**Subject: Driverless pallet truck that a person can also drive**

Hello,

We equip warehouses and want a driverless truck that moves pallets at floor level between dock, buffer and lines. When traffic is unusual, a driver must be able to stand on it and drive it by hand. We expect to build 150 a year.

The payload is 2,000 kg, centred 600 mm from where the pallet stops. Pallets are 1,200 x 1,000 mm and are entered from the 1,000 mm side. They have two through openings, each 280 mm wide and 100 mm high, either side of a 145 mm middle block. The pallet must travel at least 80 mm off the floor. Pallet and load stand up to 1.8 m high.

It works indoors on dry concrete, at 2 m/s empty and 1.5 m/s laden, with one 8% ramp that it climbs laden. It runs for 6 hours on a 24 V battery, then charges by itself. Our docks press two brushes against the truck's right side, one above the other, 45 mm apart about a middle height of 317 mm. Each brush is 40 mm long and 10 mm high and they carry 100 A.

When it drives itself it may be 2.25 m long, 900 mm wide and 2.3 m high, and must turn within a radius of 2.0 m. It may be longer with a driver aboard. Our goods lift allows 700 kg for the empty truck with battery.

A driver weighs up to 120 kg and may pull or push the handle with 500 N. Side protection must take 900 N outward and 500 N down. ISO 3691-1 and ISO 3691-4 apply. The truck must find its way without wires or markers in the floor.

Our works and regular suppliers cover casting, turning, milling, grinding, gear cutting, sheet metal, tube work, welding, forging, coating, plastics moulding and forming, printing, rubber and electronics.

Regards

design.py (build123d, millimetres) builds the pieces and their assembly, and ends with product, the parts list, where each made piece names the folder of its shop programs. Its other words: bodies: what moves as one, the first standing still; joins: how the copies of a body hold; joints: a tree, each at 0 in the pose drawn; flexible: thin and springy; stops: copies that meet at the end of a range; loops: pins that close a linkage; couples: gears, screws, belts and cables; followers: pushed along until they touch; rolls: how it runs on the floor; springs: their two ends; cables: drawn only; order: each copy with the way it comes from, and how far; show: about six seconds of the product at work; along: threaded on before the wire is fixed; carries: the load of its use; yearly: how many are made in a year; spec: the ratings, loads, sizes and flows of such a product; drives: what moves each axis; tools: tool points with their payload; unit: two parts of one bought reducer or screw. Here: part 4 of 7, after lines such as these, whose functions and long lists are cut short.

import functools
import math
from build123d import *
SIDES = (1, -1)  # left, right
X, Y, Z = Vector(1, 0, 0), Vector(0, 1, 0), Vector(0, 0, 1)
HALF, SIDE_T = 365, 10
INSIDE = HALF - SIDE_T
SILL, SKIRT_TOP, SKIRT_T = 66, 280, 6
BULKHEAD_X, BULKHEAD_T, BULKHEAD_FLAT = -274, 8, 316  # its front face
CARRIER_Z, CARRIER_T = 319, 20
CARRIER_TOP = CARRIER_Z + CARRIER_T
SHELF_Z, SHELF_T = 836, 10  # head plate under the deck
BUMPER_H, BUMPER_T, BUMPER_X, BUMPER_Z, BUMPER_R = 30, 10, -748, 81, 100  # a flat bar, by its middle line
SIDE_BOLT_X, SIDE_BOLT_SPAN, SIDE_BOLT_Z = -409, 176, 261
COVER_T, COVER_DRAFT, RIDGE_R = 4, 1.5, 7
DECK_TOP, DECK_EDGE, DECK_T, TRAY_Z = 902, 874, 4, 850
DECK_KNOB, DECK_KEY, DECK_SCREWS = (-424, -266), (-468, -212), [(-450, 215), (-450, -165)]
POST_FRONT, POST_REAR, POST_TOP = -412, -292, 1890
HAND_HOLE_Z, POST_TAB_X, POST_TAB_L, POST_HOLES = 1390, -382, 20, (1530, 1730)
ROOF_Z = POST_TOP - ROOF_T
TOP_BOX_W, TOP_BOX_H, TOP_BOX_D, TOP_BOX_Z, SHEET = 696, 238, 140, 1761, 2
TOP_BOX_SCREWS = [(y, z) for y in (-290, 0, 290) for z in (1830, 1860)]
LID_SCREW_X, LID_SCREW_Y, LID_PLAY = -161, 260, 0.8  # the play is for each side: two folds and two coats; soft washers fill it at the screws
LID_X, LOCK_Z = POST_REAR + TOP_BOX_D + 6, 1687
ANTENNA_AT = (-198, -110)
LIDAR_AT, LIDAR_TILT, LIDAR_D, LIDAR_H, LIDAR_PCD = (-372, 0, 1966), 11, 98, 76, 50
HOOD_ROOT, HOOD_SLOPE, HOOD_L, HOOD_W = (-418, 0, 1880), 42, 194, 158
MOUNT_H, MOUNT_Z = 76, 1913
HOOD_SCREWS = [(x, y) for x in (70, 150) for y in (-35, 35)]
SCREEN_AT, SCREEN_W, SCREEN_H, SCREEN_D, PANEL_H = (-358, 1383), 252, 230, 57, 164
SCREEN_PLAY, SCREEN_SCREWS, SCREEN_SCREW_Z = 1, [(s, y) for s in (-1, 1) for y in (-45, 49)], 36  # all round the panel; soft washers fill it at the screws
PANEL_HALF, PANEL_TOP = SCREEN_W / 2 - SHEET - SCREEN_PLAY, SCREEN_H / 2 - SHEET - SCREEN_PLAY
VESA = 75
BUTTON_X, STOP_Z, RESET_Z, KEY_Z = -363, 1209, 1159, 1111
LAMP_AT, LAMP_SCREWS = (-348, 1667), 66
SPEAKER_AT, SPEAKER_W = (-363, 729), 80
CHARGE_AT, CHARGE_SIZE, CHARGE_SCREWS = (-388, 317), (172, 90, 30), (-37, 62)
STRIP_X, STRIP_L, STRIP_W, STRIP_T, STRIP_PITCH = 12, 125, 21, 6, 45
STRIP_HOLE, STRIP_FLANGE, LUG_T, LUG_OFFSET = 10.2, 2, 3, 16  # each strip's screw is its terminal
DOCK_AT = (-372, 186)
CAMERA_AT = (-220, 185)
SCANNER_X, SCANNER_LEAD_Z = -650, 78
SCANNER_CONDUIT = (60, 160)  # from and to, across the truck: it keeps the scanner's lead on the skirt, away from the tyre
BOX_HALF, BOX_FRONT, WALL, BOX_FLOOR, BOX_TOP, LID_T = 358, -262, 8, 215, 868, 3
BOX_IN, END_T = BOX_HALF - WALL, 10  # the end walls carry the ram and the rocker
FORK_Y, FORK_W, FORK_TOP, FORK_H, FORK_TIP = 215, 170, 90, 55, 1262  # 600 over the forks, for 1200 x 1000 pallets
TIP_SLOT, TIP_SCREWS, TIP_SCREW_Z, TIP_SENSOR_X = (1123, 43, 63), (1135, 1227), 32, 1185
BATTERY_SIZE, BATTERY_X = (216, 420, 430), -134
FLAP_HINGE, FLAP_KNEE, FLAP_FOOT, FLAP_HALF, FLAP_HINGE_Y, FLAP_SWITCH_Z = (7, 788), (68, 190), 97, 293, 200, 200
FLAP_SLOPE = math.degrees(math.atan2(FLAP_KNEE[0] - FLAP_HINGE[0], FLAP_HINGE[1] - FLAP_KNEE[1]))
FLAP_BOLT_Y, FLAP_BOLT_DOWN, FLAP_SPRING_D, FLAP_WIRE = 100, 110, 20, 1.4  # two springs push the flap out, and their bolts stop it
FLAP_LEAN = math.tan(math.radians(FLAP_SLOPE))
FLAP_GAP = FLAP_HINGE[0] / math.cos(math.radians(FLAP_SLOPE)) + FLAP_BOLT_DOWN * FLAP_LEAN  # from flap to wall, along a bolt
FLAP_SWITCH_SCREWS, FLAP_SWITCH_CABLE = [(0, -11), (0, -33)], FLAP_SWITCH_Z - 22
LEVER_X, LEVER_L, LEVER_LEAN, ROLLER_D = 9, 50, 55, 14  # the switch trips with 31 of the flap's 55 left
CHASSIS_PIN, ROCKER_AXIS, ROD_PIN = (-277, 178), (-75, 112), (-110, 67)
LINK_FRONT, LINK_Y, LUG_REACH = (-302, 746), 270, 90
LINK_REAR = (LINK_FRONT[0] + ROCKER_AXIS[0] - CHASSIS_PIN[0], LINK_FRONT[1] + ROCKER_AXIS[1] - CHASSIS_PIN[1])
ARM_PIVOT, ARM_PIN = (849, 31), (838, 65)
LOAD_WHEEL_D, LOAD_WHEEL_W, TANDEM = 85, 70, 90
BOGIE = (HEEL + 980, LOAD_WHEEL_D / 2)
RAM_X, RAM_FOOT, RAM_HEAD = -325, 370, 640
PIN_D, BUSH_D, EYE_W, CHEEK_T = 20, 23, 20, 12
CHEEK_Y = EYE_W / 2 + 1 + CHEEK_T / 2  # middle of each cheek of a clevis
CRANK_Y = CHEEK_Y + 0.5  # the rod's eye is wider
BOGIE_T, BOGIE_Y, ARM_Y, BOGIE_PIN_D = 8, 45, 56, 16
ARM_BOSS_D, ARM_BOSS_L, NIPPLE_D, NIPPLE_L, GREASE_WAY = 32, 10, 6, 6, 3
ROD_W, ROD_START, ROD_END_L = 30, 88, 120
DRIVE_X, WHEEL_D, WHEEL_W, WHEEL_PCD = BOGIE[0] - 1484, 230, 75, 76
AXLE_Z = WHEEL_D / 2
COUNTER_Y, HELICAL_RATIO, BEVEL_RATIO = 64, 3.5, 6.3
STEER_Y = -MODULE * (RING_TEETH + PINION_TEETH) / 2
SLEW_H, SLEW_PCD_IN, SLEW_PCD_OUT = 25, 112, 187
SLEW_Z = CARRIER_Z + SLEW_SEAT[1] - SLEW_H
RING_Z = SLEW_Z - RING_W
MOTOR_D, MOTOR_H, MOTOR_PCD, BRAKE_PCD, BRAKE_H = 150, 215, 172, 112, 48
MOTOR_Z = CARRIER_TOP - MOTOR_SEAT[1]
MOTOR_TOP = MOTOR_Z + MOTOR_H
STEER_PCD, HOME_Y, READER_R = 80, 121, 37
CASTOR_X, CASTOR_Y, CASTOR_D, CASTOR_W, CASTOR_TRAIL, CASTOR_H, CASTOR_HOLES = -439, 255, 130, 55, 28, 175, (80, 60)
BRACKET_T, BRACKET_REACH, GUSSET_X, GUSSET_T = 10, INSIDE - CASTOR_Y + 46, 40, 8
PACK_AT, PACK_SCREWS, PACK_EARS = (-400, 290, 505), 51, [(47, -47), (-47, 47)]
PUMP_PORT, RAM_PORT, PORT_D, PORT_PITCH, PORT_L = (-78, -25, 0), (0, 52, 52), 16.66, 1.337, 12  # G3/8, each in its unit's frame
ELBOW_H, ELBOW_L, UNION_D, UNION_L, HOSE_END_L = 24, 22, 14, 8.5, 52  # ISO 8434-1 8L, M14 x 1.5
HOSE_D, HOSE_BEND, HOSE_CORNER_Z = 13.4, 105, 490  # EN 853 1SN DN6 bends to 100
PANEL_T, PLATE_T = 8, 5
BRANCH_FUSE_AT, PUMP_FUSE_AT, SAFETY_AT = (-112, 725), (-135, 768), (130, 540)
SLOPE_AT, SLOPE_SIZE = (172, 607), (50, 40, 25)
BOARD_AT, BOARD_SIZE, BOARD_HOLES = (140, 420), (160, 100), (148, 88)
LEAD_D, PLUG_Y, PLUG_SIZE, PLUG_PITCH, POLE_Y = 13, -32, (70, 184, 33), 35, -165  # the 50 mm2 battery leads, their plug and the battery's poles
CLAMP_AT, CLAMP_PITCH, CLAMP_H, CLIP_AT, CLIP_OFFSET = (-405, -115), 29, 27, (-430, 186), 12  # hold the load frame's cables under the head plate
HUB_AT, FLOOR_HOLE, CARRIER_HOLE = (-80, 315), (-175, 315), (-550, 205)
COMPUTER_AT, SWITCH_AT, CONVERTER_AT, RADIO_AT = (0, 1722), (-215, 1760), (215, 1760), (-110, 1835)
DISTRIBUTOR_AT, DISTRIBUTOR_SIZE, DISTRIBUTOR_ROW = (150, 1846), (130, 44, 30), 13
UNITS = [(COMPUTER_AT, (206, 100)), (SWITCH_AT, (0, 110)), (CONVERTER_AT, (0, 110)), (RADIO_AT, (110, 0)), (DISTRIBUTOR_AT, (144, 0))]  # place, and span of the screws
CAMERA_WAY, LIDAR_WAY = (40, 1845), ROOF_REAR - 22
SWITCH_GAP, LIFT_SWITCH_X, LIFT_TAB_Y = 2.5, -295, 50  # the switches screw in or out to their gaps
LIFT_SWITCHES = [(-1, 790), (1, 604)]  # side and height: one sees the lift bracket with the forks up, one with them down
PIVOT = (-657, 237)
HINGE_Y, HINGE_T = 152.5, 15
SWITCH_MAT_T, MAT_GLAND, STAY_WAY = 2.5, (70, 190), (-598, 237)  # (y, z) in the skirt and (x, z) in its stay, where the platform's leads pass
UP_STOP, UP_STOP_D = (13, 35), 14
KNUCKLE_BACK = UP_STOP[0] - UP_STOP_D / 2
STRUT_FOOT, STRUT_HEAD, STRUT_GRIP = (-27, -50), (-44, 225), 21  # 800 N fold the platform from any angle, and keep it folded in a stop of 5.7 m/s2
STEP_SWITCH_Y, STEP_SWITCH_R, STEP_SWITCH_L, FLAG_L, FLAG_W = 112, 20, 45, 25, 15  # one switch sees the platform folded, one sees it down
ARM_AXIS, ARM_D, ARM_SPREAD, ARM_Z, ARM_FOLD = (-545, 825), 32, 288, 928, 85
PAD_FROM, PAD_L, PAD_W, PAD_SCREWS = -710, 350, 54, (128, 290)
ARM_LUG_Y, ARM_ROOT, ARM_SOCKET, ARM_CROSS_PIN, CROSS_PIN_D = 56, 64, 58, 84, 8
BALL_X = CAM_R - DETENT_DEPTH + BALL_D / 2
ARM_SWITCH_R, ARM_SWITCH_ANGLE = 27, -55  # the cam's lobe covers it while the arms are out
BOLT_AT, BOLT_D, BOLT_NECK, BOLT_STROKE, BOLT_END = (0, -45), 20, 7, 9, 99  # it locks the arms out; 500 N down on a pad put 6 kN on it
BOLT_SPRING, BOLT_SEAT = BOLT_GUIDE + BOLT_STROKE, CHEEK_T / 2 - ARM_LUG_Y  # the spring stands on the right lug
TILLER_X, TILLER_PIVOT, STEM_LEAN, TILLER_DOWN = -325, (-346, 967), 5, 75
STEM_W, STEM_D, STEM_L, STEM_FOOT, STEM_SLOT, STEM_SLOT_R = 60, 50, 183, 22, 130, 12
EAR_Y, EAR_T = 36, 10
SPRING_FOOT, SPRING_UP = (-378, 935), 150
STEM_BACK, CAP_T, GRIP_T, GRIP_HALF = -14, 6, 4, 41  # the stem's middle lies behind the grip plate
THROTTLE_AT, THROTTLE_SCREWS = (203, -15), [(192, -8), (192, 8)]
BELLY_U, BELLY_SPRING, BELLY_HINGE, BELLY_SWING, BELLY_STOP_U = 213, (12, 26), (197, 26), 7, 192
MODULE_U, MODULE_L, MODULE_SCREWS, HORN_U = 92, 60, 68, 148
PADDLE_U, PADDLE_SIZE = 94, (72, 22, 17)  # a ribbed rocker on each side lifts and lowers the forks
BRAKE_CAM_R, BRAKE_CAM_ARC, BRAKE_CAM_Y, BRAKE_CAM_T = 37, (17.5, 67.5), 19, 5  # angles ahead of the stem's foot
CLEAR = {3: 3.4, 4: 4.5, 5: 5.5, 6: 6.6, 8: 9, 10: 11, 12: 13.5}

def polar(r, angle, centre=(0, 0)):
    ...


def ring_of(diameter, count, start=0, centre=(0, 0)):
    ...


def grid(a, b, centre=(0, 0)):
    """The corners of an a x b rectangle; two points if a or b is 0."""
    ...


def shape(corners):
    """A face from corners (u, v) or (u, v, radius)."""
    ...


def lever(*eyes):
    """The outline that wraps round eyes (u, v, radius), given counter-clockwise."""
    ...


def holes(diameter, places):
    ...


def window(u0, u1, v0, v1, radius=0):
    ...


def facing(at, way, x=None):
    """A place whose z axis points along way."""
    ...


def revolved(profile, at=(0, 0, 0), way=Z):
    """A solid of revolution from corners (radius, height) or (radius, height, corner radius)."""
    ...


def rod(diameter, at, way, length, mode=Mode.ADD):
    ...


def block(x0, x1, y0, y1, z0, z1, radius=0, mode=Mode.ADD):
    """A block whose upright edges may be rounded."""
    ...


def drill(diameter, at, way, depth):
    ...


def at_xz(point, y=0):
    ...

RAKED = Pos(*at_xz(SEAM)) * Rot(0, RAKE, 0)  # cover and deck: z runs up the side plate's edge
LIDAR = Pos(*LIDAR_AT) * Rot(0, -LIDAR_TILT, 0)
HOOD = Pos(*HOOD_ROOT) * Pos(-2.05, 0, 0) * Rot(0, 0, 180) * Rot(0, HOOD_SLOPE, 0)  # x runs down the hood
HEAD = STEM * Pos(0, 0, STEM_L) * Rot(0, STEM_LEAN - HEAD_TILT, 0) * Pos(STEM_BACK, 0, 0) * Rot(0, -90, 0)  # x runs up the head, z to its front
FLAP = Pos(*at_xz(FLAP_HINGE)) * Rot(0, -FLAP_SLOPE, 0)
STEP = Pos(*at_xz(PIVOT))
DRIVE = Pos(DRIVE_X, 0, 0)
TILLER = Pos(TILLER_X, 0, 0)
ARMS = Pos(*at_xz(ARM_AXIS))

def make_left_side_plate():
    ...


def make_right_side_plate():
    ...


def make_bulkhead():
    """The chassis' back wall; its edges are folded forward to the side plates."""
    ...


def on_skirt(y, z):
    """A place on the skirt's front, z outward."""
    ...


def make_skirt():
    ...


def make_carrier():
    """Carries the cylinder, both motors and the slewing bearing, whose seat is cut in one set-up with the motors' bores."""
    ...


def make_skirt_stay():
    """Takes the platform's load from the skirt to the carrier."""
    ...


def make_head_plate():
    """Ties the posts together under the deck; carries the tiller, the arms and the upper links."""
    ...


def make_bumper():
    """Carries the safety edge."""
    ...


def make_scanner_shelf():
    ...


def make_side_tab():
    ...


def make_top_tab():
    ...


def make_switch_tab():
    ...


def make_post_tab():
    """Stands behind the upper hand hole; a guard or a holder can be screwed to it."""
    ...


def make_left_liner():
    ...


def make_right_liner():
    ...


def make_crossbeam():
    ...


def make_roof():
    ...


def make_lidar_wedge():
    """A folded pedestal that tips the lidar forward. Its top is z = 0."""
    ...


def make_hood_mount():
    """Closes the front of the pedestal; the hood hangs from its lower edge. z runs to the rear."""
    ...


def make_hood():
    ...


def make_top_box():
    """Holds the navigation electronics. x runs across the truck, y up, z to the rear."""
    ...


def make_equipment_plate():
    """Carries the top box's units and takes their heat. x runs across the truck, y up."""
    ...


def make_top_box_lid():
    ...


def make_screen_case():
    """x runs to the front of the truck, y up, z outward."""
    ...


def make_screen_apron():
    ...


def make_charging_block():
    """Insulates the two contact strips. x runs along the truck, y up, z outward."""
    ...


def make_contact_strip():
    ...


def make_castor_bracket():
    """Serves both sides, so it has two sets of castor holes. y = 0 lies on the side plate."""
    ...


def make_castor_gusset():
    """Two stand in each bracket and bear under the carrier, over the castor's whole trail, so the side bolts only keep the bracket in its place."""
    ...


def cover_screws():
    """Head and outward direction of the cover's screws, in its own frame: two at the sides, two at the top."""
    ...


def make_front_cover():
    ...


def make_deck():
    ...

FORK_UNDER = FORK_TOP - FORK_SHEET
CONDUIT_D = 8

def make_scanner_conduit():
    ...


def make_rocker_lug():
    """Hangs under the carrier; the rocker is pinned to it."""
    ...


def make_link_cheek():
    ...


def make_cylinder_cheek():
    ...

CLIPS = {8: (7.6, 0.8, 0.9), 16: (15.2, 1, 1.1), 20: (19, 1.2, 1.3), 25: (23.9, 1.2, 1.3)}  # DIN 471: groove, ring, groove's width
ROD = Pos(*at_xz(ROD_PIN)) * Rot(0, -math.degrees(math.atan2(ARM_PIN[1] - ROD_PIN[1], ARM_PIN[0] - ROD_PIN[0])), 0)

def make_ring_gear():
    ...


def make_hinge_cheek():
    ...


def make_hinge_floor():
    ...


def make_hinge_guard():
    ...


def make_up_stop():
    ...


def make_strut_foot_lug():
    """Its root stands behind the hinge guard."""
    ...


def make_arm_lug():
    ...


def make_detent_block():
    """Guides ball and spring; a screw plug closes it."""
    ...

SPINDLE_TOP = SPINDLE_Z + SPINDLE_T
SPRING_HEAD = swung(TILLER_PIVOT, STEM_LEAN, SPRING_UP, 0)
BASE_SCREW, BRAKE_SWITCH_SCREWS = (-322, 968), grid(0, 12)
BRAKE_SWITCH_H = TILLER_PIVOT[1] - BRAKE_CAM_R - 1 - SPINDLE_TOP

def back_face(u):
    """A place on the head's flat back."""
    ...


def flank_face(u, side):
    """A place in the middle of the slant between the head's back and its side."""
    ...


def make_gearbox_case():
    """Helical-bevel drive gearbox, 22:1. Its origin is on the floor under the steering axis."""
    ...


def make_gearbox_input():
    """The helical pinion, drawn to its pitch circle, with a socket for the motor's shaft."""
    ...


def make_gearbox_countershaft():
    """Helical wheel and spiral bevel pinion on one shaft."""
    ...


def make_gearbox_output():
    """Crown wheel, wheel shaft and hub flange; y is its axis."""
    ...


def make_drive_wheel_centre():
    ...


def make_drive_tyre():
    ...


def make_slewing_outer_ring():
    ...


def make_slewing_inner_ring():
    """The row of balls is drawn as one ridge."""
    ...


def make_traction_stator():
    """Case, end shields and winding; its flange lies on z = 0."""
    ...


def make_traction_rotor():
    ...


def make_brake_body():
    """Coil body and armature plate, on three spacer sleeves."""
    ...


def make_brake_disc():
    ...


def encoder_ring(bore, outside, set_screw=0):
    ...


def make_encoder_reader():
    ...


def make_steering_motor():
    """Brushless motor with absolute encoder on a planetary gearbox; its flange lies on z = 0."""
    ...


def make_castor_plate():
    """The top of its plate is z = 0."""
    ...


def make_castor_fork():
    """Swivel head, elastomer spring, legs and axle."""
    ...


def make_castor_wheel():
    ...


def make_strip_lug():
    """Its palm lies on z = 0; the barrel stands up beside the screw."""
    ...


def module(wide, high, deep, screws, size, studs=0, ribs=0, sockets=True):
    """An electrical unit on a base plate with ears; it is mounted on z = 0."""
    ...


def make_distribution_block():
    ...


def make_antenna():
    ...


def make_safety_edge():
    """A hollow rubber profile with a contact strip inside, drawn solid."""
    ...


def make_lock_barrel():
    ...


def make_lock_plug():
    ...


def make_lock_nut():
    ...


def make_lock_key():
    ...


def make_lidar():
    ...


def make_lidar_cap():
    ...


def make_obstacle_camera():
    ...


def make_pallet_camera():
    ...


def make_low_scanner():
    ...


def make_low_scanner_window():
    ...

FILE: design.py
def make_touchscreen():
    wide, top = PANEL_HALF, PANEL_TOP
    with BuildPart() as screen:
        block(-wide, wide, top - PANEL_H, top, 20, SCREEN_D, 3)
        block(11 - wide, wide - 11, top - PANEL_H + 9, top - 9, SCREEN_D - 2, SCREEN_D, mode=Mode.SUBTRACT)
        for s, y in SCREEN_SCREWS:
            drill(4, (s * wide, y, SCREEN_SCREW_Z), X * -s, 10)
    return screen.part


def make_screen_glass():
    wide, top = PANEL_HALF, PANEL_TOP
    with BuildPart() as glass:
        block(12.2 - wide, wide - 12.2, top - PANEL_H + 10.2, top - 10.2, SCREEN_D - 2, SCREEN_D - 0.5)
    return glass.part


def make_turn_lamp():
    with BuildPart() as lamp:
        with BuildSketch():
            SlotOverall(80, 40, rotation=90)
            holes(CLEAR[3], grid(0, LAMP_SCREWS))
        extrude(amount=4)
        block(-14, 14, -28, 28, 4, 13, 12)
        fillet(lamp.faces().sort_by(Axis.Z)[-1].edges(), 3)
    return lamp.part


def make_speaker():
    with BuildPart() as speaker:
        block(-SPEAKER_W / 2, SPEAKER_W / 2, -SPEAKER_W / 2, SPEAKER_W / 2, 0, 14, 3)
        for k in range(9):
            block(-26, 26, 6 * k - 25, 6 * k - 23, 12, 14, mode=Mode.SUBTRACT)
        with Locations(*[(x, y, 14) for x, y in grid(SPEAKER_W - 12, SPEAKER_W - 12)]):
            CounterBoreHole(CLEAR[3] / 2, 3.2, 8)
    return speaker.part


def make_docking_sensor():
    with BuildPart() as sensor:
        block(-31, 31, -21, 21, 0, 8, 3)
        with Locations(*[(x, y, 8) for x, y in grid(48, 0)]):
            CounterBoreHole(CLEAR[3] / 2, 3.2, 4)
    return sensor.part


def make_button_body():
    """A short 22 mm control with a moulded lead, which goes through the hole first; the panel's face is z = 0."""
    # As sold it takes a ring nut behind a thin panel; here its thread goes into the tapped plate
    with BuildPart() as body:
        add(revolved([(0, -22), (9, -22), (9, -16), (11, -16), (11, 0), (14.5, 0), (14.5, 6, 1.5), (0, 6)]))
    return body.part


def mushroom(diameter, rise):
    with BuildPart() as head:
        rim = 0.37 * diameter
        add(revolved([(0, 6), (12.5, 6), (12.5, rise - rim - 1), (diameter / 2, rise - rim, 3), (diameter / 2, rise - 1, rim / 2), (0, rise + 1)]))
    return head.part


def make_reset_cap():
    with BuildPart() as cap:
        add(revolved([(0, 6), (11, 6), (11, 9, 1.5), (0, 9)]))
    return cap.part


def make_key():
    with BuildPart() as key:
        rod(18, (0, 0, 6), Z, 6)
        with BuildSketch(Plane.XZ):
            add(shape([(-5, 11), (5, 11), (10, 40, 5), (-10, 40, 5)]))
        extrude(amount=2, both=True)
    return key.part


def make_proximity_switch(length=76):
    """M12 x 1, sensing at z = 0."""
    with BuildPart() as switch:
        add(revolved([(0, 0), (5.5, 0), (6, -0.5), (6, 5 - length), (4.5, 5 - length), (4.5, -length), (0, -length)]))
    return switch.part


def make_brake_switch():
    """Its face lies 1 under the brake cam; the stem itself stays 4.7 off."""
    with BuildPart() as switch:
        block(-5, 5, -12, BRAKE_CAM_Y + 5, 0, BRAKE_SWITCH_H, 2)
        with Locations(*[(x, y, BRAKE_SWITCH_H) for x, y in BRAKE_SWITCH_SCREWS]):
            CounterBoreHole(CLEAR[3] / 2, 3.1, 4)
    return switch.part


def make_flap_switch():
    """It lies on z = 0, lower than the heels; its cable leaves at the back."""
    with BuildPart() as switch:
        block(-9, 9, -39, 10, 0, 16, 2)
        drill(6.06, (-5, 0, LEVER_X), X, 14)
        with Locations(*[(x, y, 16) for x, y in FLAP_SWITCH_SCREWS]):
            CounterBoreHole(CLEAR[4] / 2, 3.8, 4)
    return switch.part


def make_flap_switch_roller():
    """Shaft, lever and roller; x is the shaft's axis."""
    tip = polar(LEVER_L, LEVER_LEAN)
    with BuildPart() as arm:
        with BuildSketch(Plane.YZ.offset(9.2)):
            add(lever((0, 0, 6), (*tip, 4)))
        extrude(amount=3)
        rod(6, (-4.8, 0, 0), X, 19)
        rod(ROLLER_D, (12.2, *tip), X, 6)
    return arm.part


def make_grease_nipple():
    """Its funnel lies flush at z = 0, and has a slot for the screwdriver."""
    r = NIPPLE_D / 2
    with BuildPart() as nipple:
        add(revolved([(0.8, -NIPPLE_L), (r - 0.4, -NIPPLE_L), (r, 0.8 - NIPPLE_L), (r, 0), (2.4, 0), (0.8, -1.4)]))
        block(-r, r, -0.4, 0.4, -0.8, 0, mode=Mode.SUBTRACT)
    return nipple.part


def gas_spring_tube(diameter, rod_d, length):
    """Its eye is at the origin, its pin runs along y and the tube along z."""
    with BuildPart() as tube:
        add(revolved([(0, 14), (diameter / 2, 14, 3), (diameter / 2, length, 1.5), (rod_d / 2 + 0.05, length), (rod_d / 2 + 0.05, 17), (0, 17)]))
        rod(15, (0, -4, 0), Y, 8)
        block(-4, 4, -4, 4, 0, 15)
        drill(8.05, (0, -4, 0), Y, 8)
    return tube.part


def gas_spring_rod(rod_d, length):
    with BuildPart() as piston:
        rod(rod_d, (0, 0, 6), Z, length - 6)
        rod(15, (0, -4, 0), Y, 8)
        drill(8.05, (0, -4, 0), Y, 8)
    return piston.part


def make_throttle_body():
    u, w = THROTTLE_AT
    with BuildPart() as body:
        block(u - 16, u + 13, -13, 13, w - 10, -2, 3)
        drill(8.05, (u, -20, w), Y, 40)
        for x, y in THROTTLE_SCREWS:
            drill(3, (x, y, -2), -Z, 9)
    return body.part


def make_throttle_shaft():
    """z is its axis; each end has a flat for a wing."""
    with BuildPart() as shaft:
        rod(8, (0, 0, -73), Z, 146)
        for s in SIDES:
            block(-5, 5, 3, 5, *sorted((s * 49, s * 74)), mode=Mode.SUBTRACT)
    return shaft.part


def make_belly_switch():
    with BuildPart() as switch:
        block(-8, 8, -12, 12, 2, BELLY_SPRING[0], 2)
        block(-6, 6, -22, 22, 2, 6, 2)
        drill(8.05, (0, 0, 2.8), Z, 12)
        for x, y in grid(0, 36):
            drill(CLEAR[3], (x, y, 2), Z, 4)
    return switch.part


def make_tiller_display():
    with BuildPart() as display:
        block(-17.8, 17.8, -14.8, 14.8, -14, 0)
        block(-20, 20, -17, 17, 0, 1.5, 2)
        for x0, x1, y in ((-16, -2, 14), (2, 16, 12)):
            block(x0, x1, -y, y, 0.7, 1.5, mode=Mode.SUBTRACT)
    return display.part


def make_mode_switch():
    with BuildPart() as switch:
        add(revolved([(0, -22), (8, -22), (8, 0), (17, 0), (16, 6, 2), (0, 7)]))
        block(-14, 14, -4, 4, 5, 18, 3.5)
    return switch.part


def make_lift_switch():
    """Its bush goes through the shell; the seat is z = 0."""
    long, wide, _ = PADDLE_SIZE
    with BuildPart() as switch:
        rod(16, (0, 0, 0), -Z, 20)
        block(-long / 2, long / 2, -wide / 2, wide / 2, 0, 4, 3)
    return switch.part


def make_lift_paddle():
    """Its upper end lifts, its lower end lowers."""
    long, wide, high = PADDLE_SIZE
    with BuildPart() as paddle:
        with BuildSketch(Plane.XZ):
            add(shape([(1 - long / 2, 4), (long / 2 - 1, 4), (long / 2 - 3, high - 5, 2), (3 - long / 2, high, 2)]))
            holes(2.4, [(x, high - 5 * (x + long / 2 - 3) / (long - 6)) for x in range(-27, 28, 6)])  # ribs
        extrude(amount=wide / 2 - 1, both=True)
    return paddle.part


def make_horn_button():
    with BuildPart() as button:
        add(revolved([(0, -22), (8, -22), (8, 0), (9, 0), (9, 2), (6, 2), (6, 5, 1), (0, 5)]))
    return button.part


def make_hinge_wall_leaf():
    """Its pin runs along y through the origin."""
    with BuildPart() as leaf:
        block(-FLAP_HINGE[0], 2 - FLAP_HINGE[0], -30, 30, 6, 25)
        for s in SIDES:
            rod(10, (0, s * 15.2, 0), Y * s, 14.8)
            block(-FLAP_HINGE[0], -3, *sorted((s * 15.2, s * 30)), 0, 7)
            drill(CLEAR[4], (-FLAP_HINGE[0], s * 20, 17), X, 2)
        rod(5, (0, -30, 0), Y, 60)
    return leaf.part


def make_hinge_flap_leaf():
    with BuildPart() as leaf:
        block(SHEET, SHEET + 2, -30, 30, -27, -7)
        block(SHEET, SHEET + 2, -15, 15, -8, 0)
        rod(10, (0, -15, 0), Y, 30)
        drill(5.06, (0, -15, 0), Y, 30)
        for s in SIDES:
            drill(CLEAR[4], (SHEET, s * 20, -19), X, 2)
    return leaf.part


def make_rod_end():
    """Screwed in or out, it sets its fork level."""
    with BuildPart() as eye:
        rod(40, (0, -11, 0), Y, 22)
        rod(20, (0, 0, 0), X, ROD_END_L)
        drill(BUSH_D, (0, -EYE_W, 0), Y, 2 * EYE_W)
    return eye.part


def make_interface_board():
    with BuildPart() as board:
        with BuildSketch():
            Rectangle(*BOARD_SIZE)
            holes(3.2, grid(*BOARD_HOLES))
        extrude(amount=1.6)
    return board.part


# ---------------------------------------------------------------- standard parts

KEY_SIZE = {3: 2.5, 4: 3, 5: 4, 6: 5, 8: 6, 10: 8, 12: 10}
FLATS = {4: 7, 6: 10, 10: 16}


def hexagon(flats, z0, z1, mode=Mode.ADD):
    add(Solid.extrude(Pos(0, 0, z0) * shape(ring_of(flats / math.cos(math.pi / 6), 6)), Z * (z1 - z0)), mode=mode)


@functools.cache
def screw(kind, size, length):
    """ISO 4762 cap, ISO 7380 button, ISO 10642 countersunk, ISO 4017 hexagon or a pan-head tapping screw."""
    r, tip = size / 2, [(0, -length), (size / 2 - 0.1 * size, -length), (size / 2, 0.1 * size - length)]
    with BuildPart() as part:
        if kind == "cap":
            rim = {3: 2.75, 4: 3.5, 5: 4.25, 6: 5, 8: 6.5, 10: 8, 12: 9}[size]
            add(revolved([*tip, (r, 0), (rim, 0), (rim, 0.9 * size), (rim - 0.1 * size, size), (0, size)]))
            hexagon(KEY_SIZE[size], 0.45 * size, size, Mode.SUBTRACT)
        elif kind == "button":
            rim = {3: 2.85, 4: 3.8, 5: 4.75, 6: 5.25, 8: 7}[size]
            add(revolved([*tip, (r, 0), (rim, 0), (rim, 0.1 * size), (0.7 * rim, 0.46 * size, 0.5 * size), (0.42 * rim, 0.55 * size), (0, 0.55 * size)]))
            hexagon(0.62 * size, 0.2 * size, size, Mode.SUBTRACT)
        elif kind == "countersunk":
            add(revolved([*tip, (r, -0.62 * size), (1.12 * size, 0), (0, 0)]))
            hexagon(0.62 * size, -0.45 * size, 0, Mode.SUBTRACT)
        elif kind == "hexagon":
            add(revolved([*tip, (r, 0), (0, 0)]))
            hexagon(FLATS[size], 0, 0.64 * size)
        else:
            add(revolved([(0, -length), (0.4, -length), (r, 0.8 * size - length), (r, 0), (4, 0), (4, 3.4, 1.8), (0, 3.4)]))
    return part.part


@functools.cache
def sleeve(bore, outside, length, flange=0, flange_t=0):
    """A bush, spacer, washer or bearing ring on z = 0; a flange lies below it."""
    with BuildPart() as part:
        rod(outside, (0, 0, 0), Z, length)
        if flange:
            rod(flange, (0, 0, 0), -Z, flange_t)
        drill(bore, (0, 0, -flange_t), Z, length + flange_t)
    return part.part


@functools.cache
def nut(size, flats, high):
    with BuildPart() as part:
        hexagon(flats, 0, high)
        drill(size, (0, 0, 0), Z, high)
    return part.part


@functools.cache
def dowel(size, length):
    with BuildPart() as part:
        add(revolved([(0, 0), (size / 2 - 0.5, 0), (size / 2, 0.5), (size / 2, length - 0.5), (size / 2 - 0.5, length), (0, length)]))
    return part.part


@functools.cache
def grooved_pin(size, length):
    """ISO 8741: the upper half has three ridges, drawn plain, that are driven into the hole."""
    r = size / 2
    with BuildPart() as part:
        add(revolved([(0, 0), (r - 0.5, 0), (r, 0.5), (r, length / 2), (r + 0.03, length / 2 + 1), (r + 0.03, length - 0.5), (r - 0.5, length), (0, length)]))
    return part.part


@functools.cache
def circlip(size):
    groove, thick, _ = CLIPS[size]
    with BuildPart() as clip:
        with BuildSketch():
            with Locations((0, 0.02 * size)):
                Circle(groove / 2 + 0.07 * size + 0.8)
            with Locations((0, -groove / 2 - 0.9)):
                RectangleRounded(0.35 * size + 3, 0.14 * size + 2, 0.8)
            holes(groove, [(0, 0)])
            window(-0.08 * size, 0.08 * size, -size, 0)
        extrude(amount=thick)
    return clip.part


def make_set_screw():
    with BuildPart() as part:
        add(revolved([(0, -6), (1.9, -6), (2.5, -5.4), (2.5, 0), (0, 0)]))
        hexagon(2.5, -2.3, 0, Mode.SUBTRACT)
    return part.part


def lock_nut(size, high):
    with BuildPart() as part:
        hexagon(FLATS[size], 0, high - 1.8)
        add(revolved([(0, high - 1.8), (0.47 * FLATS[size], high - 1.8), (0.4 * FLATS[size], high), (0, high)]))
        drill(size, (0, 0, 0), Z, high)
    return part.part


def make_cable_gland(size=20, cable=LEAD_D, flats=24, stud=7):
    r, dome = size / 2, flats / 2 - 0.5
    with BuildPart() as gland:
        add(revolved([(0, -stud), (r - 0.7, -stud), (r, 0.7 - stud), (r, 0), (r + 0.25, 0), (r + 0.25, 15), (dome, 15), (dome, flats, 4), (0, flats)]))
        hexagon(flats, 0, 5.8)
        hexagon(flats, 6.8, 15.4)
        drill(cable, (0, 0, -stud), Z, stud + flats)
    return gland.part


def make_screw_plug():
    with BuildPart() as plug:
        add(revolved([(0, -14), (10.2, -14), (11, -13.2), (11, 0), (13.5, 0), (13.5, 4), (0, 4)]))
        hexagon(10, -3.5, 4, Mode.SUBTRACT)
    return plug.part


def make_standoff():
    with BuildPart() as part:
        hexagon(5.5, 0, 10)
        rod(3, (0, 0, 0), -Z, 6)
        drill(3, (0, 0, 10), -Z, 7)
    return part.part


# ---------------------------------------------------------------- places

def copies(piece, places):
    return [place * piece for place in places]


def on_side(side, x, z, y=HALF):
    """On the outside of a side plate: y up, z outward."""
    return facing((x, side * y, z), Y * side, X * -side)


def on_bulkhead(at, off=PANEL_T):
    return facing((BULKHEAD_X - off, *at), -X, -Y)


def in_top_box(at):
    return facing((POST_REAR + SHEET + PLATE_T, *at), X, Y)


def over(frames, points, z):
    """Screw places on frames, heads toward +z."""
    return [frame * Pos(x, y, z) for frame in frames for x, y in points]


def under(frames, points, z):
    return [frame * Pos(x, y, z) * Rot(180, 0, 0) for frame in frames for x, y in points]


def pair(y, point=(0, 0), middles=(0,)):
    """Places either side of each middle, left first."""
    return [Pos(*at_xz(point, middle + s * y)) for middle in middles for s in SIDES]


def outward(y, point, middles=(0,)):
    """Places either side of each middle whose z axes point away from it."""
    return [facing(at_xz(point, middle + s * y), Y * s, X) for middle in middles for s in SIDES]


def across(point, y, middles=(0,)):
    return [facing(at_xz(point, middle + y), Y, X) for middle in middles]


def clips(pins, size, grip):
    return [pin * Pos(0, 0, -grip - 0.35 - CLIPS[size][1]) for pin in pins]


def aimed(start, end):
    return facing(at_xz(start), at_xz((end[0] - start[0], end[1] - start[1])), Y.cross(Vector(end[0] - start[0], 0, end[1] - start[1])))


FORKS, LINKS = (FORK_Y, -FORK_Y), (LINK_Y, -LINK_Y)
TOP_LID_SEATS = [facing((LID_SCREW_X, y, TOP_BOX_Z + up * TOP_BOX_H / 2), Z * up) for y, up in grid(2 * LID_SCREW_Y, 2)]
TOP_BOX, SCREEN, CHARGER = facing((POST_REAR, 0, TOP_BOX_Z), X, Y), on_side(1, *SCREEN_AT), on_side(-1, *CHARGE_AT)
LAMPS = [on_side(s, *LAMP_AT) for s in SIDES]
STOP_BUTTONS = [on_side(s, BUTTON_X, STOP_Z) for s in SIDES]
KEYS = [on_side(1, BUTTON_X, KEY_Z), Pos(*DECK_KEY, TRAY_Z)]
CAMERAS = [Pos(CAMERA_AT[0], s * CAMERA_AT[1], TOP_BOX_Z - TOP_BOX_H / 2) for s in SIDES]
COVER_SCREWS = [RAKED * facing(at, way, way.cross(Z) * math.copysign(1, at.Y) if k < 2 else Z) for k, (at, way) in enumerate(cover_screws())]
CASTORS = [Pos(CASTOR_X, s * CASTOR_Y, CASTOR_H) for s in SIDES]
BRACKETS = [Pos(SIDE_BOLT_X, s * INSIDE, 0) * Rot(0, 0, 90 - 90 * s) for s in SIDES]
MOTOR, BRAKE = DRIVE * Pos(0, 0, MOTOR_Z), DRIVE * Pos(0, 0, MOTOR_TOP)
STEERING, AXLE = DRIVE * Pos(0, STEER_Y, CARRIER_TOP), DRIVE * Pos(0, 0, AXLE_Z)
PINION = DRIVE * Pos(0, STEER_Y, RING_Z - 2) * Rot(0, 0, 90)
READERS = [BRAKE * Pos(READER_R, 0, BRAKE_H), TILLER * Pos(-46, 0, SHELF_Z) * Rot(180, 0, 0), BRAKE * Rot(0, 0, 180) * Pos(READER_R, 0, BRAKE_H)]
CYLINDER, PACK, BATTERY = Pos(RAM_X, 0, RAM_FOOT), Pos(*PACK_AT), Pos(BATTERY_X, 0, BOX_FLOOR + WALL)
PORTS = [((PACK * Pos(PUMP_PORT)).position, -X), ((CYLINDER * Pos(RAM_PORT)).position, Y)]
HOSE_CORNER = Vector(PORTS[0][0].X - ELBOW_H, PORTS[1][0].Y + ELBOW_H, HOSE_CORNER_Z)  # both elbows point at it, so the hose has one bend
ELBOWS = [facing(at, way, HOSE_CORNER - at - way * ELBOW_H) for at, way in PORTS]
HOSE_ENDS = [elbow * facing((ELBOW_L - UNION_L, 0, ELBOW_H), X, Z) for elbow in ELBOWS]
BOARD, HUB = on_bulkhead(BOARD_AT, 10), Pos(*HUB_AT, BOX_FLOOR + WALL) * Rot(0, 0, -90)
PLUG, SAFETY, SLOPE = BATTERY * Pos(0, PLUG_Y, BATTERY_SIZE[2]), on_bulkhead(SAFETY_AT, 0), on_bulkhead(SLOPE_AT, 0)
LEAD_CLAMP, CABLE_CLIP = Pos(*CLAMP_AT, SHELF_Z) * Rot(180, 0, 0), Pos(*CLIP_AT, SHELF_Z) * Rot(180, 0, 0)
STRIPS = over([CHARGER], grid(0, STRIP_PITCH, (STRIP_X, 0)), 0)
STRIP_LUGS = [place * Pos(0, 0, -STRIP_FLANGE) * Rot(180, 0, turn) for place, turn in zip(STRIPS, (0, 180))]
SIDE_BOLTS = [on_side(s, x, z) for s in SIDES for x, z in grid(SIDE_BOLT_SPAN, 0, (SIDE_BOLT_X, SIDE_BOLT_Z))]
LOCK = facing((LID_X, 0, LOCK_Z), X, Y)  # unlocked: a quarter turn drops the cam into the box's slot
ANTENNA = Pos(*ANTENNA_AT, TOP_BOX_Z + TOP_BOX_H / 2)
LINK_PINS = [facing(at_xz(point, y + side * ((CRANK_Y if middles == FORKS else CHEEK_Y) + CHEEK_T / 2)), Y * side, X)
             for point, middles in ((CHASSIS_PIN, FORKS), (ROD_PIN, FORKS), (LINK_FRONT, LINKS), (LINK_REAR, LINKS), ((RAM_X, RAM_FOOT), (0,)), ((RAM_X, RAM_HEAD), (0,)))
             for y in middles for side in [-1 if y > 0 else 1]]
ARM_PINS = across(ARM_PIN, ARM_Y + CHEEK_T / 2, FORKS)
BOGIE_PINS = [place * Rot(180, 0, 0) for place in outward(BOGIE_Y - BOGIE_T / 2, BOGIE, FORKS)]
RODS = [Pos(0, y, 0) * ROD for y in FORKS]
WHEELS = [facing((BOGIE[0] + s * TANDEM / 2, y, BOGIE[1]), Y, X) for y in FORKS for s in SIDES]
WHEEL_ENDS = [wheel * Rot(turn, 0, 0) for wheel in WHEELS for turn in (0, 180)]
TIP_SENSORS = [Pos(TIP_SENSOR_X, y, FORK_UNDER) for y in FORKS]
FLAP_HINGES = pair(FLAP_HINGE_Y, FLAP_HINGE)
FLAP_BOLTS = [FLAP * facing((0, s * FLAP_BOLT_Y, -FLAP_BOLT_DOWN), X) for s in SIDES]
FLAP_STOP = FLAP_GAP + END_T / math.cos(math.radians(FLAP_SLOPE)) + 9 * FLAP_LEAN
FLAP_SWITCH = facing((0, 0, FLAP_SWITCH_Z), X, Y)
STRUT = [(PIVOT[0] + x, PIVOT[1] + z) for x, z in (STRUT_FOOT, STRUT_HEAD)]
STRUT_PINS = [across(point, STRUT_GRIP / 2)[0] for point in STRUT]

TILLER_PINS = [across(point, y)[0] for point, y in ((TILLER_PIVOT, EAR_Y + EAR_T / 2), (SPRING_FOOT, EAR_Y + EAR_T / 2), (SPRING_HEAD, STEM_W / 2))]
PADS = [facing((PAD_FROM, s * ARM_SPREAD, ARM_Z), Y * s, X) for s in SIDES]
DETENT, ARM_LOCK = ARMS * facing((BALL_X, 0, 0), X), ARMS * across(BOLT_AT, BOLT_SEAT)[0]
BRAKE_SWITCH = Pos(TILLER_PIVOT[0], 0, SPINDLE_TOP)
THROTTLE = HEAD * facing(at_xz(THROTTLE_AT), Y, X)
TILLER_MODULE = HEAD * Pos(MODULE_U, 0, -GRIP_T / 2) * Rot(180, 0, 0)
PADDLES, HORN = [HEAD * flank_face(PADDLE_U, s) * Pos(0, 0, -1) for s in SIDES], HEAD * back_face(HORN_U)
SENSORS = [DRIVE * facing((0, HOME_Y, RING_Z + 2), -Z), *(facing((LIFT_SWITCH_X, s * (CHEEK_Y + CHEEK_T / 2 + SWITCH_GAP), z), Y * -s) for s, z in LIFT_SWITCHES)]
STEP_SWITCH_OUT = on_skirt(STEP_SWITCH_Y, 0).position.X - PIVOT[0] - KNUCKLE_BACK - SWITCH_GAP
STEP_SWITCHES = [on_skirt(STEP_SWITCH_Y, PIVOT[1] + s * STEP_SWITCH_R) * Pos(0, 0, STEP_SWITCH_OUT) for s in SIDES]  # folded, down
CONDUIT_ENDS = [(on_skirt(y, SCANNER_LEAD_Z) * Pos(0, 0, -SKIRT_T - CONDUIT_D / 2)).position for y in SCANNER_CONDUIT]
SCANNER_WAY = facing(CONDUIT_ENDS[0], Z, CONDUIT_ENDS[1] - CONDUIT_ENDS[0])
MAT_WAY = on_skirt(*MAT_GLAND) * Pos(0, 0, -SKIRT_T) * Rot(180, 0, 0)
ARM_SWITCH = ARMS * facing(at_xz(polar(ARM_SWITCH_R, ARM_SWITCH_ANGLE), -CHEEK_T / 2 - SWITCH_GAP), Y)


if __name__ == "__main__":
    assembly = Compound(children=[
        Pos(0, HALF - SIDE_T / 2, 0) * make_left_side_plate(),  # Left side plate-1
        Pos(0, SIDE_T / 2 - HALF, 0) * make_right_side_plate(),  # Right side plate-1
        make_bulkhead(),  # Bulkhead-1
        make_skirt(),  # Skirt-1
        Pos(0, 0, CARRIER_Z) * make_carrier(),  # Carrier-1
        *copies(make_skirt_stay(), pair(HINGE_Y)),  # Skirt stay
        Pos(0, 0, SHELF_Z) * make_head_plate(),  # Head plate-1
        Pos(0, 0, BUMPER_Z) * make_bumper(),  # Bumper-1
        Pos(0, 0, SILL) * make_scanner_shelf(),  # Scanner shelf-1
        SCANNER_WAY * make_scanner_conduit(),  # Scanner conduit-1
        *copies(make_side_tab(), [place * Pos(0, 0, -COVER_T) for place in COVER_SCREWS[:2]]),  # Side tab
        *copies(make_top_tab(), [place * Pos(0, 0, -COVER_T) for place in COVER_SCREWS[2:]]),  # Top tab
        *copies(make_switch_tab(), [facing((LIFT_SWITCH_X, s * LIFT_TAB_Y, z), Y * -s, X) for s, z in LIFT_SWITCHES]),  # Switch tab
        *copies(make_post_tab(), [facing((POST_TAB_X, s * (INSIDE - POST_TAB_L), HAND_HOLE_Z), -X, Y * s) for s in SIDES]),  # Post tab
        make_left_liner(),  # Left liner-1
        make_right_liner(),  # Right liner-1
        make_crossbeam(),  # Crossbeam-1
        Pos(0, 0, ROOF_Z) * make_roof(),  # Roof-1
        LIDAR * make_lidar_wedge(),  # Lidar wedge-1
        facing((HOOD_ROOT[0], 0, MOUNT_Z), X, Z) * make_hood_mount(),  # Hood mount-1
        HOOD * make_hood(),  # Hood-1
        *copies(make_rocker_lug(), pair(FORK_Y)),  # Rocker lug
        *copies(make_link_cheek(), [place * Rot(180, 0, 0) for place in pair(CHEEK_Y, LINK_FRONT, LINKS)] + [place * Rot(0, -90, 0) for place in pair(CHEEK_Y, LINK_REAR, LINKS)]),  # Link cheek
        *copies(make_cylinder_cheek(), pair(CHEEK_Y, (RAM_X, RAM_FOOT))),  # Cylinder cheek
        *copies(make_hinge_cheek(), pair(HINGE_Y, PIVOT)),  # Hinge cheek
        STEP * make_hinge_floor(),  # Hinge floor-1
        STEP * make_hinge_guard(),  # Hinge guard-1
        STEP * Pos(*at_xz(UP_STOP)) * make_up_stop(),  # Up stop-1
        *copies(make_strut_foot_lug(), pair(7.5, STRUT[0])),  # Strut foot lug
        *copies(make_arm_lug(), pair(ARM_LUG_Y, ARM_AXIS)),  # Arm lug
        ARMS * make_detent_block(),  # Detent block-1
        TOP_BOX * make_top_box(),  # Top box-1
        facing((LID_X, 0, TOP_BOX_Z), -X, -Y) * make_top_box_lid(),  # Top box lid-1
        LOCK * make_lock_barrel(),  # Lid lock-1
        LOCK * make_lock_plug(),  # Lid lock plug-1
        LOCK * make_lock_key(),  # Lid key-1
        LOCK * make_lock_nut(),  # Lid lock nut-1
        facing((POST_REAR + SHEET, 0, 0), X, Y) * make_equipment_plate(),  # Equipment plate-1
        *copies(screw("cap", 6, 14), [in_top_box(at) for at in TOP_BOX_SCREWS]),  # Top box screw
        in_top_box(CAMERA_WAY) * Rot(180, 0, 0) * sleeve(12, 18.06, 15, 23, 2),  # Camera grommet-1
        facing((LIDAR_WAY, 0, POST_TOP), -Z) * sleeve(13, 20.06, 14, 26, 2),  # Lidar grommet-1
        SCREEN * facing((0, 0, SHEET), -Z) * sleeve(18, 24.06, 12, 29, 2),  # Screen grommet-1
        *copies(sleeve(24, 30.06, 12, 36, 2), [facing((*CARRIER_HOLE, CARRIER_TOP), -Z), facing((*FLOOR_HOLE, BOX_FLOOR + WALL), -Z)]),  # Way bush
        Pos(0, 0, BUMPER_Z) * make_safety_edge(),  # Safety edge-1
        *copies(sleeve(4, 7.9, 2, 5.4, 0.9), [facing((LID_SCREW_X, y, TOP_BOX_Z + up * (TOP_BOX_H / 2 - SHEET)), Z * -up) for y, up in grid(2 * LID_SCREW_Y, 2)]),  # Clinch nut
        *copies(sleeve(4.5, 12, LID_PLAY), TOP_LID_SEATS),  # Top lid washer
        *copies(screw("button", 4, 8), over(TOP_LID_SEATS, [(0, 0)], LID_PLAY + SHEET)),  # Top lid screw
        in_top_box(COMPUTER_AT) * module(190, 132, 50, grid(206, 100), 4, ribs=12),  # Navigation computer-1
        in_top_box(SWITCH_AT) * module(60, 96, 75, grid(0, 110), 4),  # Network switch-1
        in_top_box(CONVERTER_AT) * module(74, 96, 32, grid(0, 110), 4, ribs=5),  # DC converter-1
        in_top_box(RADIO_AT) * module(96, 46, 28, grid(110, 0), 4),  # Radio-1
        in_top_box(DISTRIBUTOR_AT) * make_distribution_block(),  # Distribution block-1
        ANTENNA * make_antenna(),  # Antenna-1
        ANTENNA * Pos(0, 0, -SHEET - 4) * nut(12, 17, 4),  # Antenna nut-1
        *copies(screw("cap", 4, 8), [p for at, span in UNITS for p in over([in_top_box(at)], grid(*span), 4)]),  # Unit screw
        LIDAR * make_lidar(),  # Lidar-1
        LIDAR * make_lidar_cap(),  # Lidar cap-1
        *copies(screw("cap", 4, 10), under([LIDAR], ring_of(LIDAR_PCD, 3), -3)),  # Lidar screw
        HOOD * make_obstacle_camera(),  # Obstacle camera-1
        *copies(screw("button", 4, 10), over([HOOD], HOOD_SCREWS, 0)),  # Hood screw
        *copies(make_pallet_camera(), CAMERAS),  # Pallet camera
        *copies(screw("cap", 4, 10), over(CAMERAS, grid(60, 60), SHEET)),  # Camera screw
        SCREEN * make_screen_case(),  # Screen case-1
        SCREEN * make_screen_apron(),  # Screen apron-1
        *copies(screw("cap", 5, 10), over([SCREEN], grid(VESA, VESA), SHEET)),  # Case screw
        SCREEN * make_touchscreen(),  # Touchscreen-1
        SCREEN * make_screen_glass(),  # Screen glass-1
        *copies(screw("button", 4, 10), [SCREEN * facing((s * SCREEN_W / 2, y, SCREEN_SCREW_Z), X * s) for s, y in SCREEN_SCREWS]),  # Screen screw
        *copies(sleeve(4.5, 12, SCREEN_PLAY), [SCREEN * facing((s * PANEL_HALF, y, SCREEN_SCREW_Z), X * s) for s, y in SCREEN_SCREWS]),  # Screen washer
        *copies(make_turn_lamp(), LAMPS),  # Turn lamp
        *copies(screw("button", 3, 12), over(LAMPS, grid(0, LAMP_SCREWS), 4)),  # Lamp screw
        on_side(1, *SPEAKER_AT) * make_speaker(),  # Speaker-1
        *copies(screw("cap", 3, 14), over([on_side(1, *SPEAKER_AT)], grid(SPEAKER_W - 12, SPEAKER_W - 12), 6)),  # Speaker screw
        on_side(-1, *DOCK_AT) * make_docking_sensor(),  # Docking sensor-1
        *copies(screw("cap", 3, 12), over([on_side(-1, *DOCK_AT)], grid(48, 0), 4)),  # Docking screw
        *copies(make_button_body(), STOP_BUTTONS),  # Stop button
        *copies(mushroom(40, 27), STOP_BUTTONS),  # Stop button head
        Pos(*DECK_KNOB, TRAY_Z) * make_button_body(),  # Deck stop-1
        Pos(*DECK_KNOB, TRAY_Z) * mushroom(56, 52),  # Deck stop head-1
        on_side(1, BUTTON_X, RESET_Z) * make_button_body(),  # Reset button-1
        on_side(1, BUTTON_X, RESET_Z) * make_reset_cap(),  # Reset cap-1
        *copies(make_button_body(), KEYS),  # Key switch
        *copies(make_key(), KEYS),  # Key
        CHARGER * make_charging_block(),  # Charging block-1
        *copies(make_contact_strip(), over(STRIPS, [(0, 0)], CHARGE_SIZE[2] + 1 - STRIP_T)),  # Contact strip
        *copies(sleeve(6.2, STRIP_HOLE - 0.2, CHARGE_SIZE[2] + 1 - STRIP_T, 20, STRIP_FLANGE), STRIPS),  # Strip sleeve
        *copies(screw("countersunk", 6, 45), over(STRIPS, [(0, 0)], CHARGE_SIZE[2] + 1)),  # Strip screw
        *copies(make_strip_lug(), STRIP_LUGS),  # Strip lug
        *copies(lock_nut(6, 7), over(STRIP_LUGS, [(0, 0)], LUG_T)),  # Strip nut
        *copies(sleeve(6.2, 8, CHARGE_SIZE[2] - 10), over([CHARGER], [(x, 0) for x in CHARGE_SCREWS], 0)),  # Block sleeve
        *copies(screw("cap", 6, 30), over([CHARGER], [(x, 0) for x in CHARGE_SCREWS], CHARGE_SIZE[2] - 10)),  # Block screw
        Pos(SCANNER_X, 0, SILL) * make_low_scanner(),  # Low scanner-1
        Pos(SCANNER_X, 0, SILL) * make_low_scanner_window(),  # Low scanner window-1
        *copies(screw("button", 4, 12), under([Pos(SCANNER_X, 0, SILL)], grid(44, 44), -6)),  # Scanner screw
        RAKED * make_front_cover(),  # Front cover-1
        *copies(sleeve(6.4, 18, 1.6), COVER_SCREWS[:2]),  # Cover washer
        *copies(screw("button", 6, 12), over(COVER_SCREWS[:2], [(0, 0)], 1.6) + COVER_SCREWS[2:]),  # Cover screw
        RAKED * make_deck(),  # Deck-1
        *copies(sleeve(6.2, 8, COVER_T), over([*COVER_SCREWS, *over([Pos()], DECK_SCREWS, TRAY_Z)], [(0, 0)], -COVER_T)),  # Cover sleeve
        *copies(screw("button", 6, 12), over([Pos()], DECK_SCREWS, TRAY_Z)),  # Deck screw
        *copies(make_castor_bracket(), BRACKETS),  # Castor bracket
        *copies(make_castor_gusset(), over(BRACKETS, grid(2 * GUSSET_X, 0), 0)),  # Castor gusset
        *copies(sleeve(10.5, 20, 2), SIDE_BOLTS),  # Side washer
        *copies(screw("hexagon", 10, 25), over(SIDE_BOLTS, [(0, 0)], 2)),  # Side bolt
        *copies(make_castor_plate(), CASTORS),  # Castor plate
        *copies(make_castor_fork(), CASTORS),  # Castor fork
        *copies(make_castor_wheel(), [place * Pos(-CASTOR_TRAIL, 0, CASTOR_D / 2 - CASTOR_H) for place in CASTORS]),  # Castor wheel
        *copies(screw("cap", 8, 16), under(CASTORS, grid(*CASTOR_HOLES), -6)),  # Castor screw
        DRIVE * make_gearbox_case(),  # Gearbox case-1
        DRIVE * Rot(0, 0, 90) * make_gearbox_input(),  # Gearbox input-1
        DRIVE * Pos(0, COUNTER_Y, 0) * Rot(0, 0, -90) * make_gearbox_countershaft(),  # Gearbox countershaft-1
        AXLE * make_gearbox_output(),  # Gearbox output-1
        AXLE * make_drive_wheel_centre(),  # Drive wheel centre-1
        AXLE * make_drive_tyre(),  # Drive tyre-1
        *copies(screw("cap", 10, 30), [AXLE * facing((x, -8, z), -Y) for x, z in ring_of(WHEEL_PCD, 5)]),  # Wheel screw
        DRIVE * Pos(0, 0, RING_Z) * make_ring_gear(),  # Ring gear-1
        DRIVE * Pos(0, 0, SLEW_Z) * make_slewing_outer_ring(),  # Slewing outer ring-1
        DRIVE * Pos(0, 0, SLEW_Z) * make_slewing_inner_ring(),  # Slewing inner ring-1
        *copies(screw("cap", 8, 50), over([DRIVE], ring_of(SLEW_PCD_IN, 8, 22.5), SLEW_Z + SLEW_H - 10)),  # Inner ring screw
        *copies(screw("cap", 8, 35), over([MOTOR], ring_of(SLEW_PCD_OUT, 8, 22.5), 0)),  # Outer ring screw
        MOTOR * make_traction_stator(),  # Traction stator-1
        MOTOR * make_traction_rotor(),  # Traction rotor-1
        *copies(screw("cap", 8, 25), over([MOTOR], ring_of(MOTOR_PCD, 4, 45), 10)),  # Motor screw
        BRAKE * make_brake_body(),  # Brake body-1
        BRAKE * make_brake_disc(),  # Brake disc-1
        *copies(screw("cap", 6, 60), over([BRAKE], ring_of(BRAKE_PCD, 3, 90), BRAKE_H)),  # Brake screw
        BRAKE * Pos(0, 0, BRAKE_H + 2) * encoder_ring(20, 50),  # Motor encoder ring-1
        READERS[0] * make_encoder_reader(),  # Encoder reader-1
        READERS[1] * make_encoder_reader(),  # Tiller angle sensor-1
        READERS[2] * make_encoder_reader(),  # Safe encoder-1
        *copies(screw("cap", 3, 20), over(READERS, grid(0, 16), 12)),  # Reader screw
        STEERING * make_steering_motor(),  # Steering motor-1
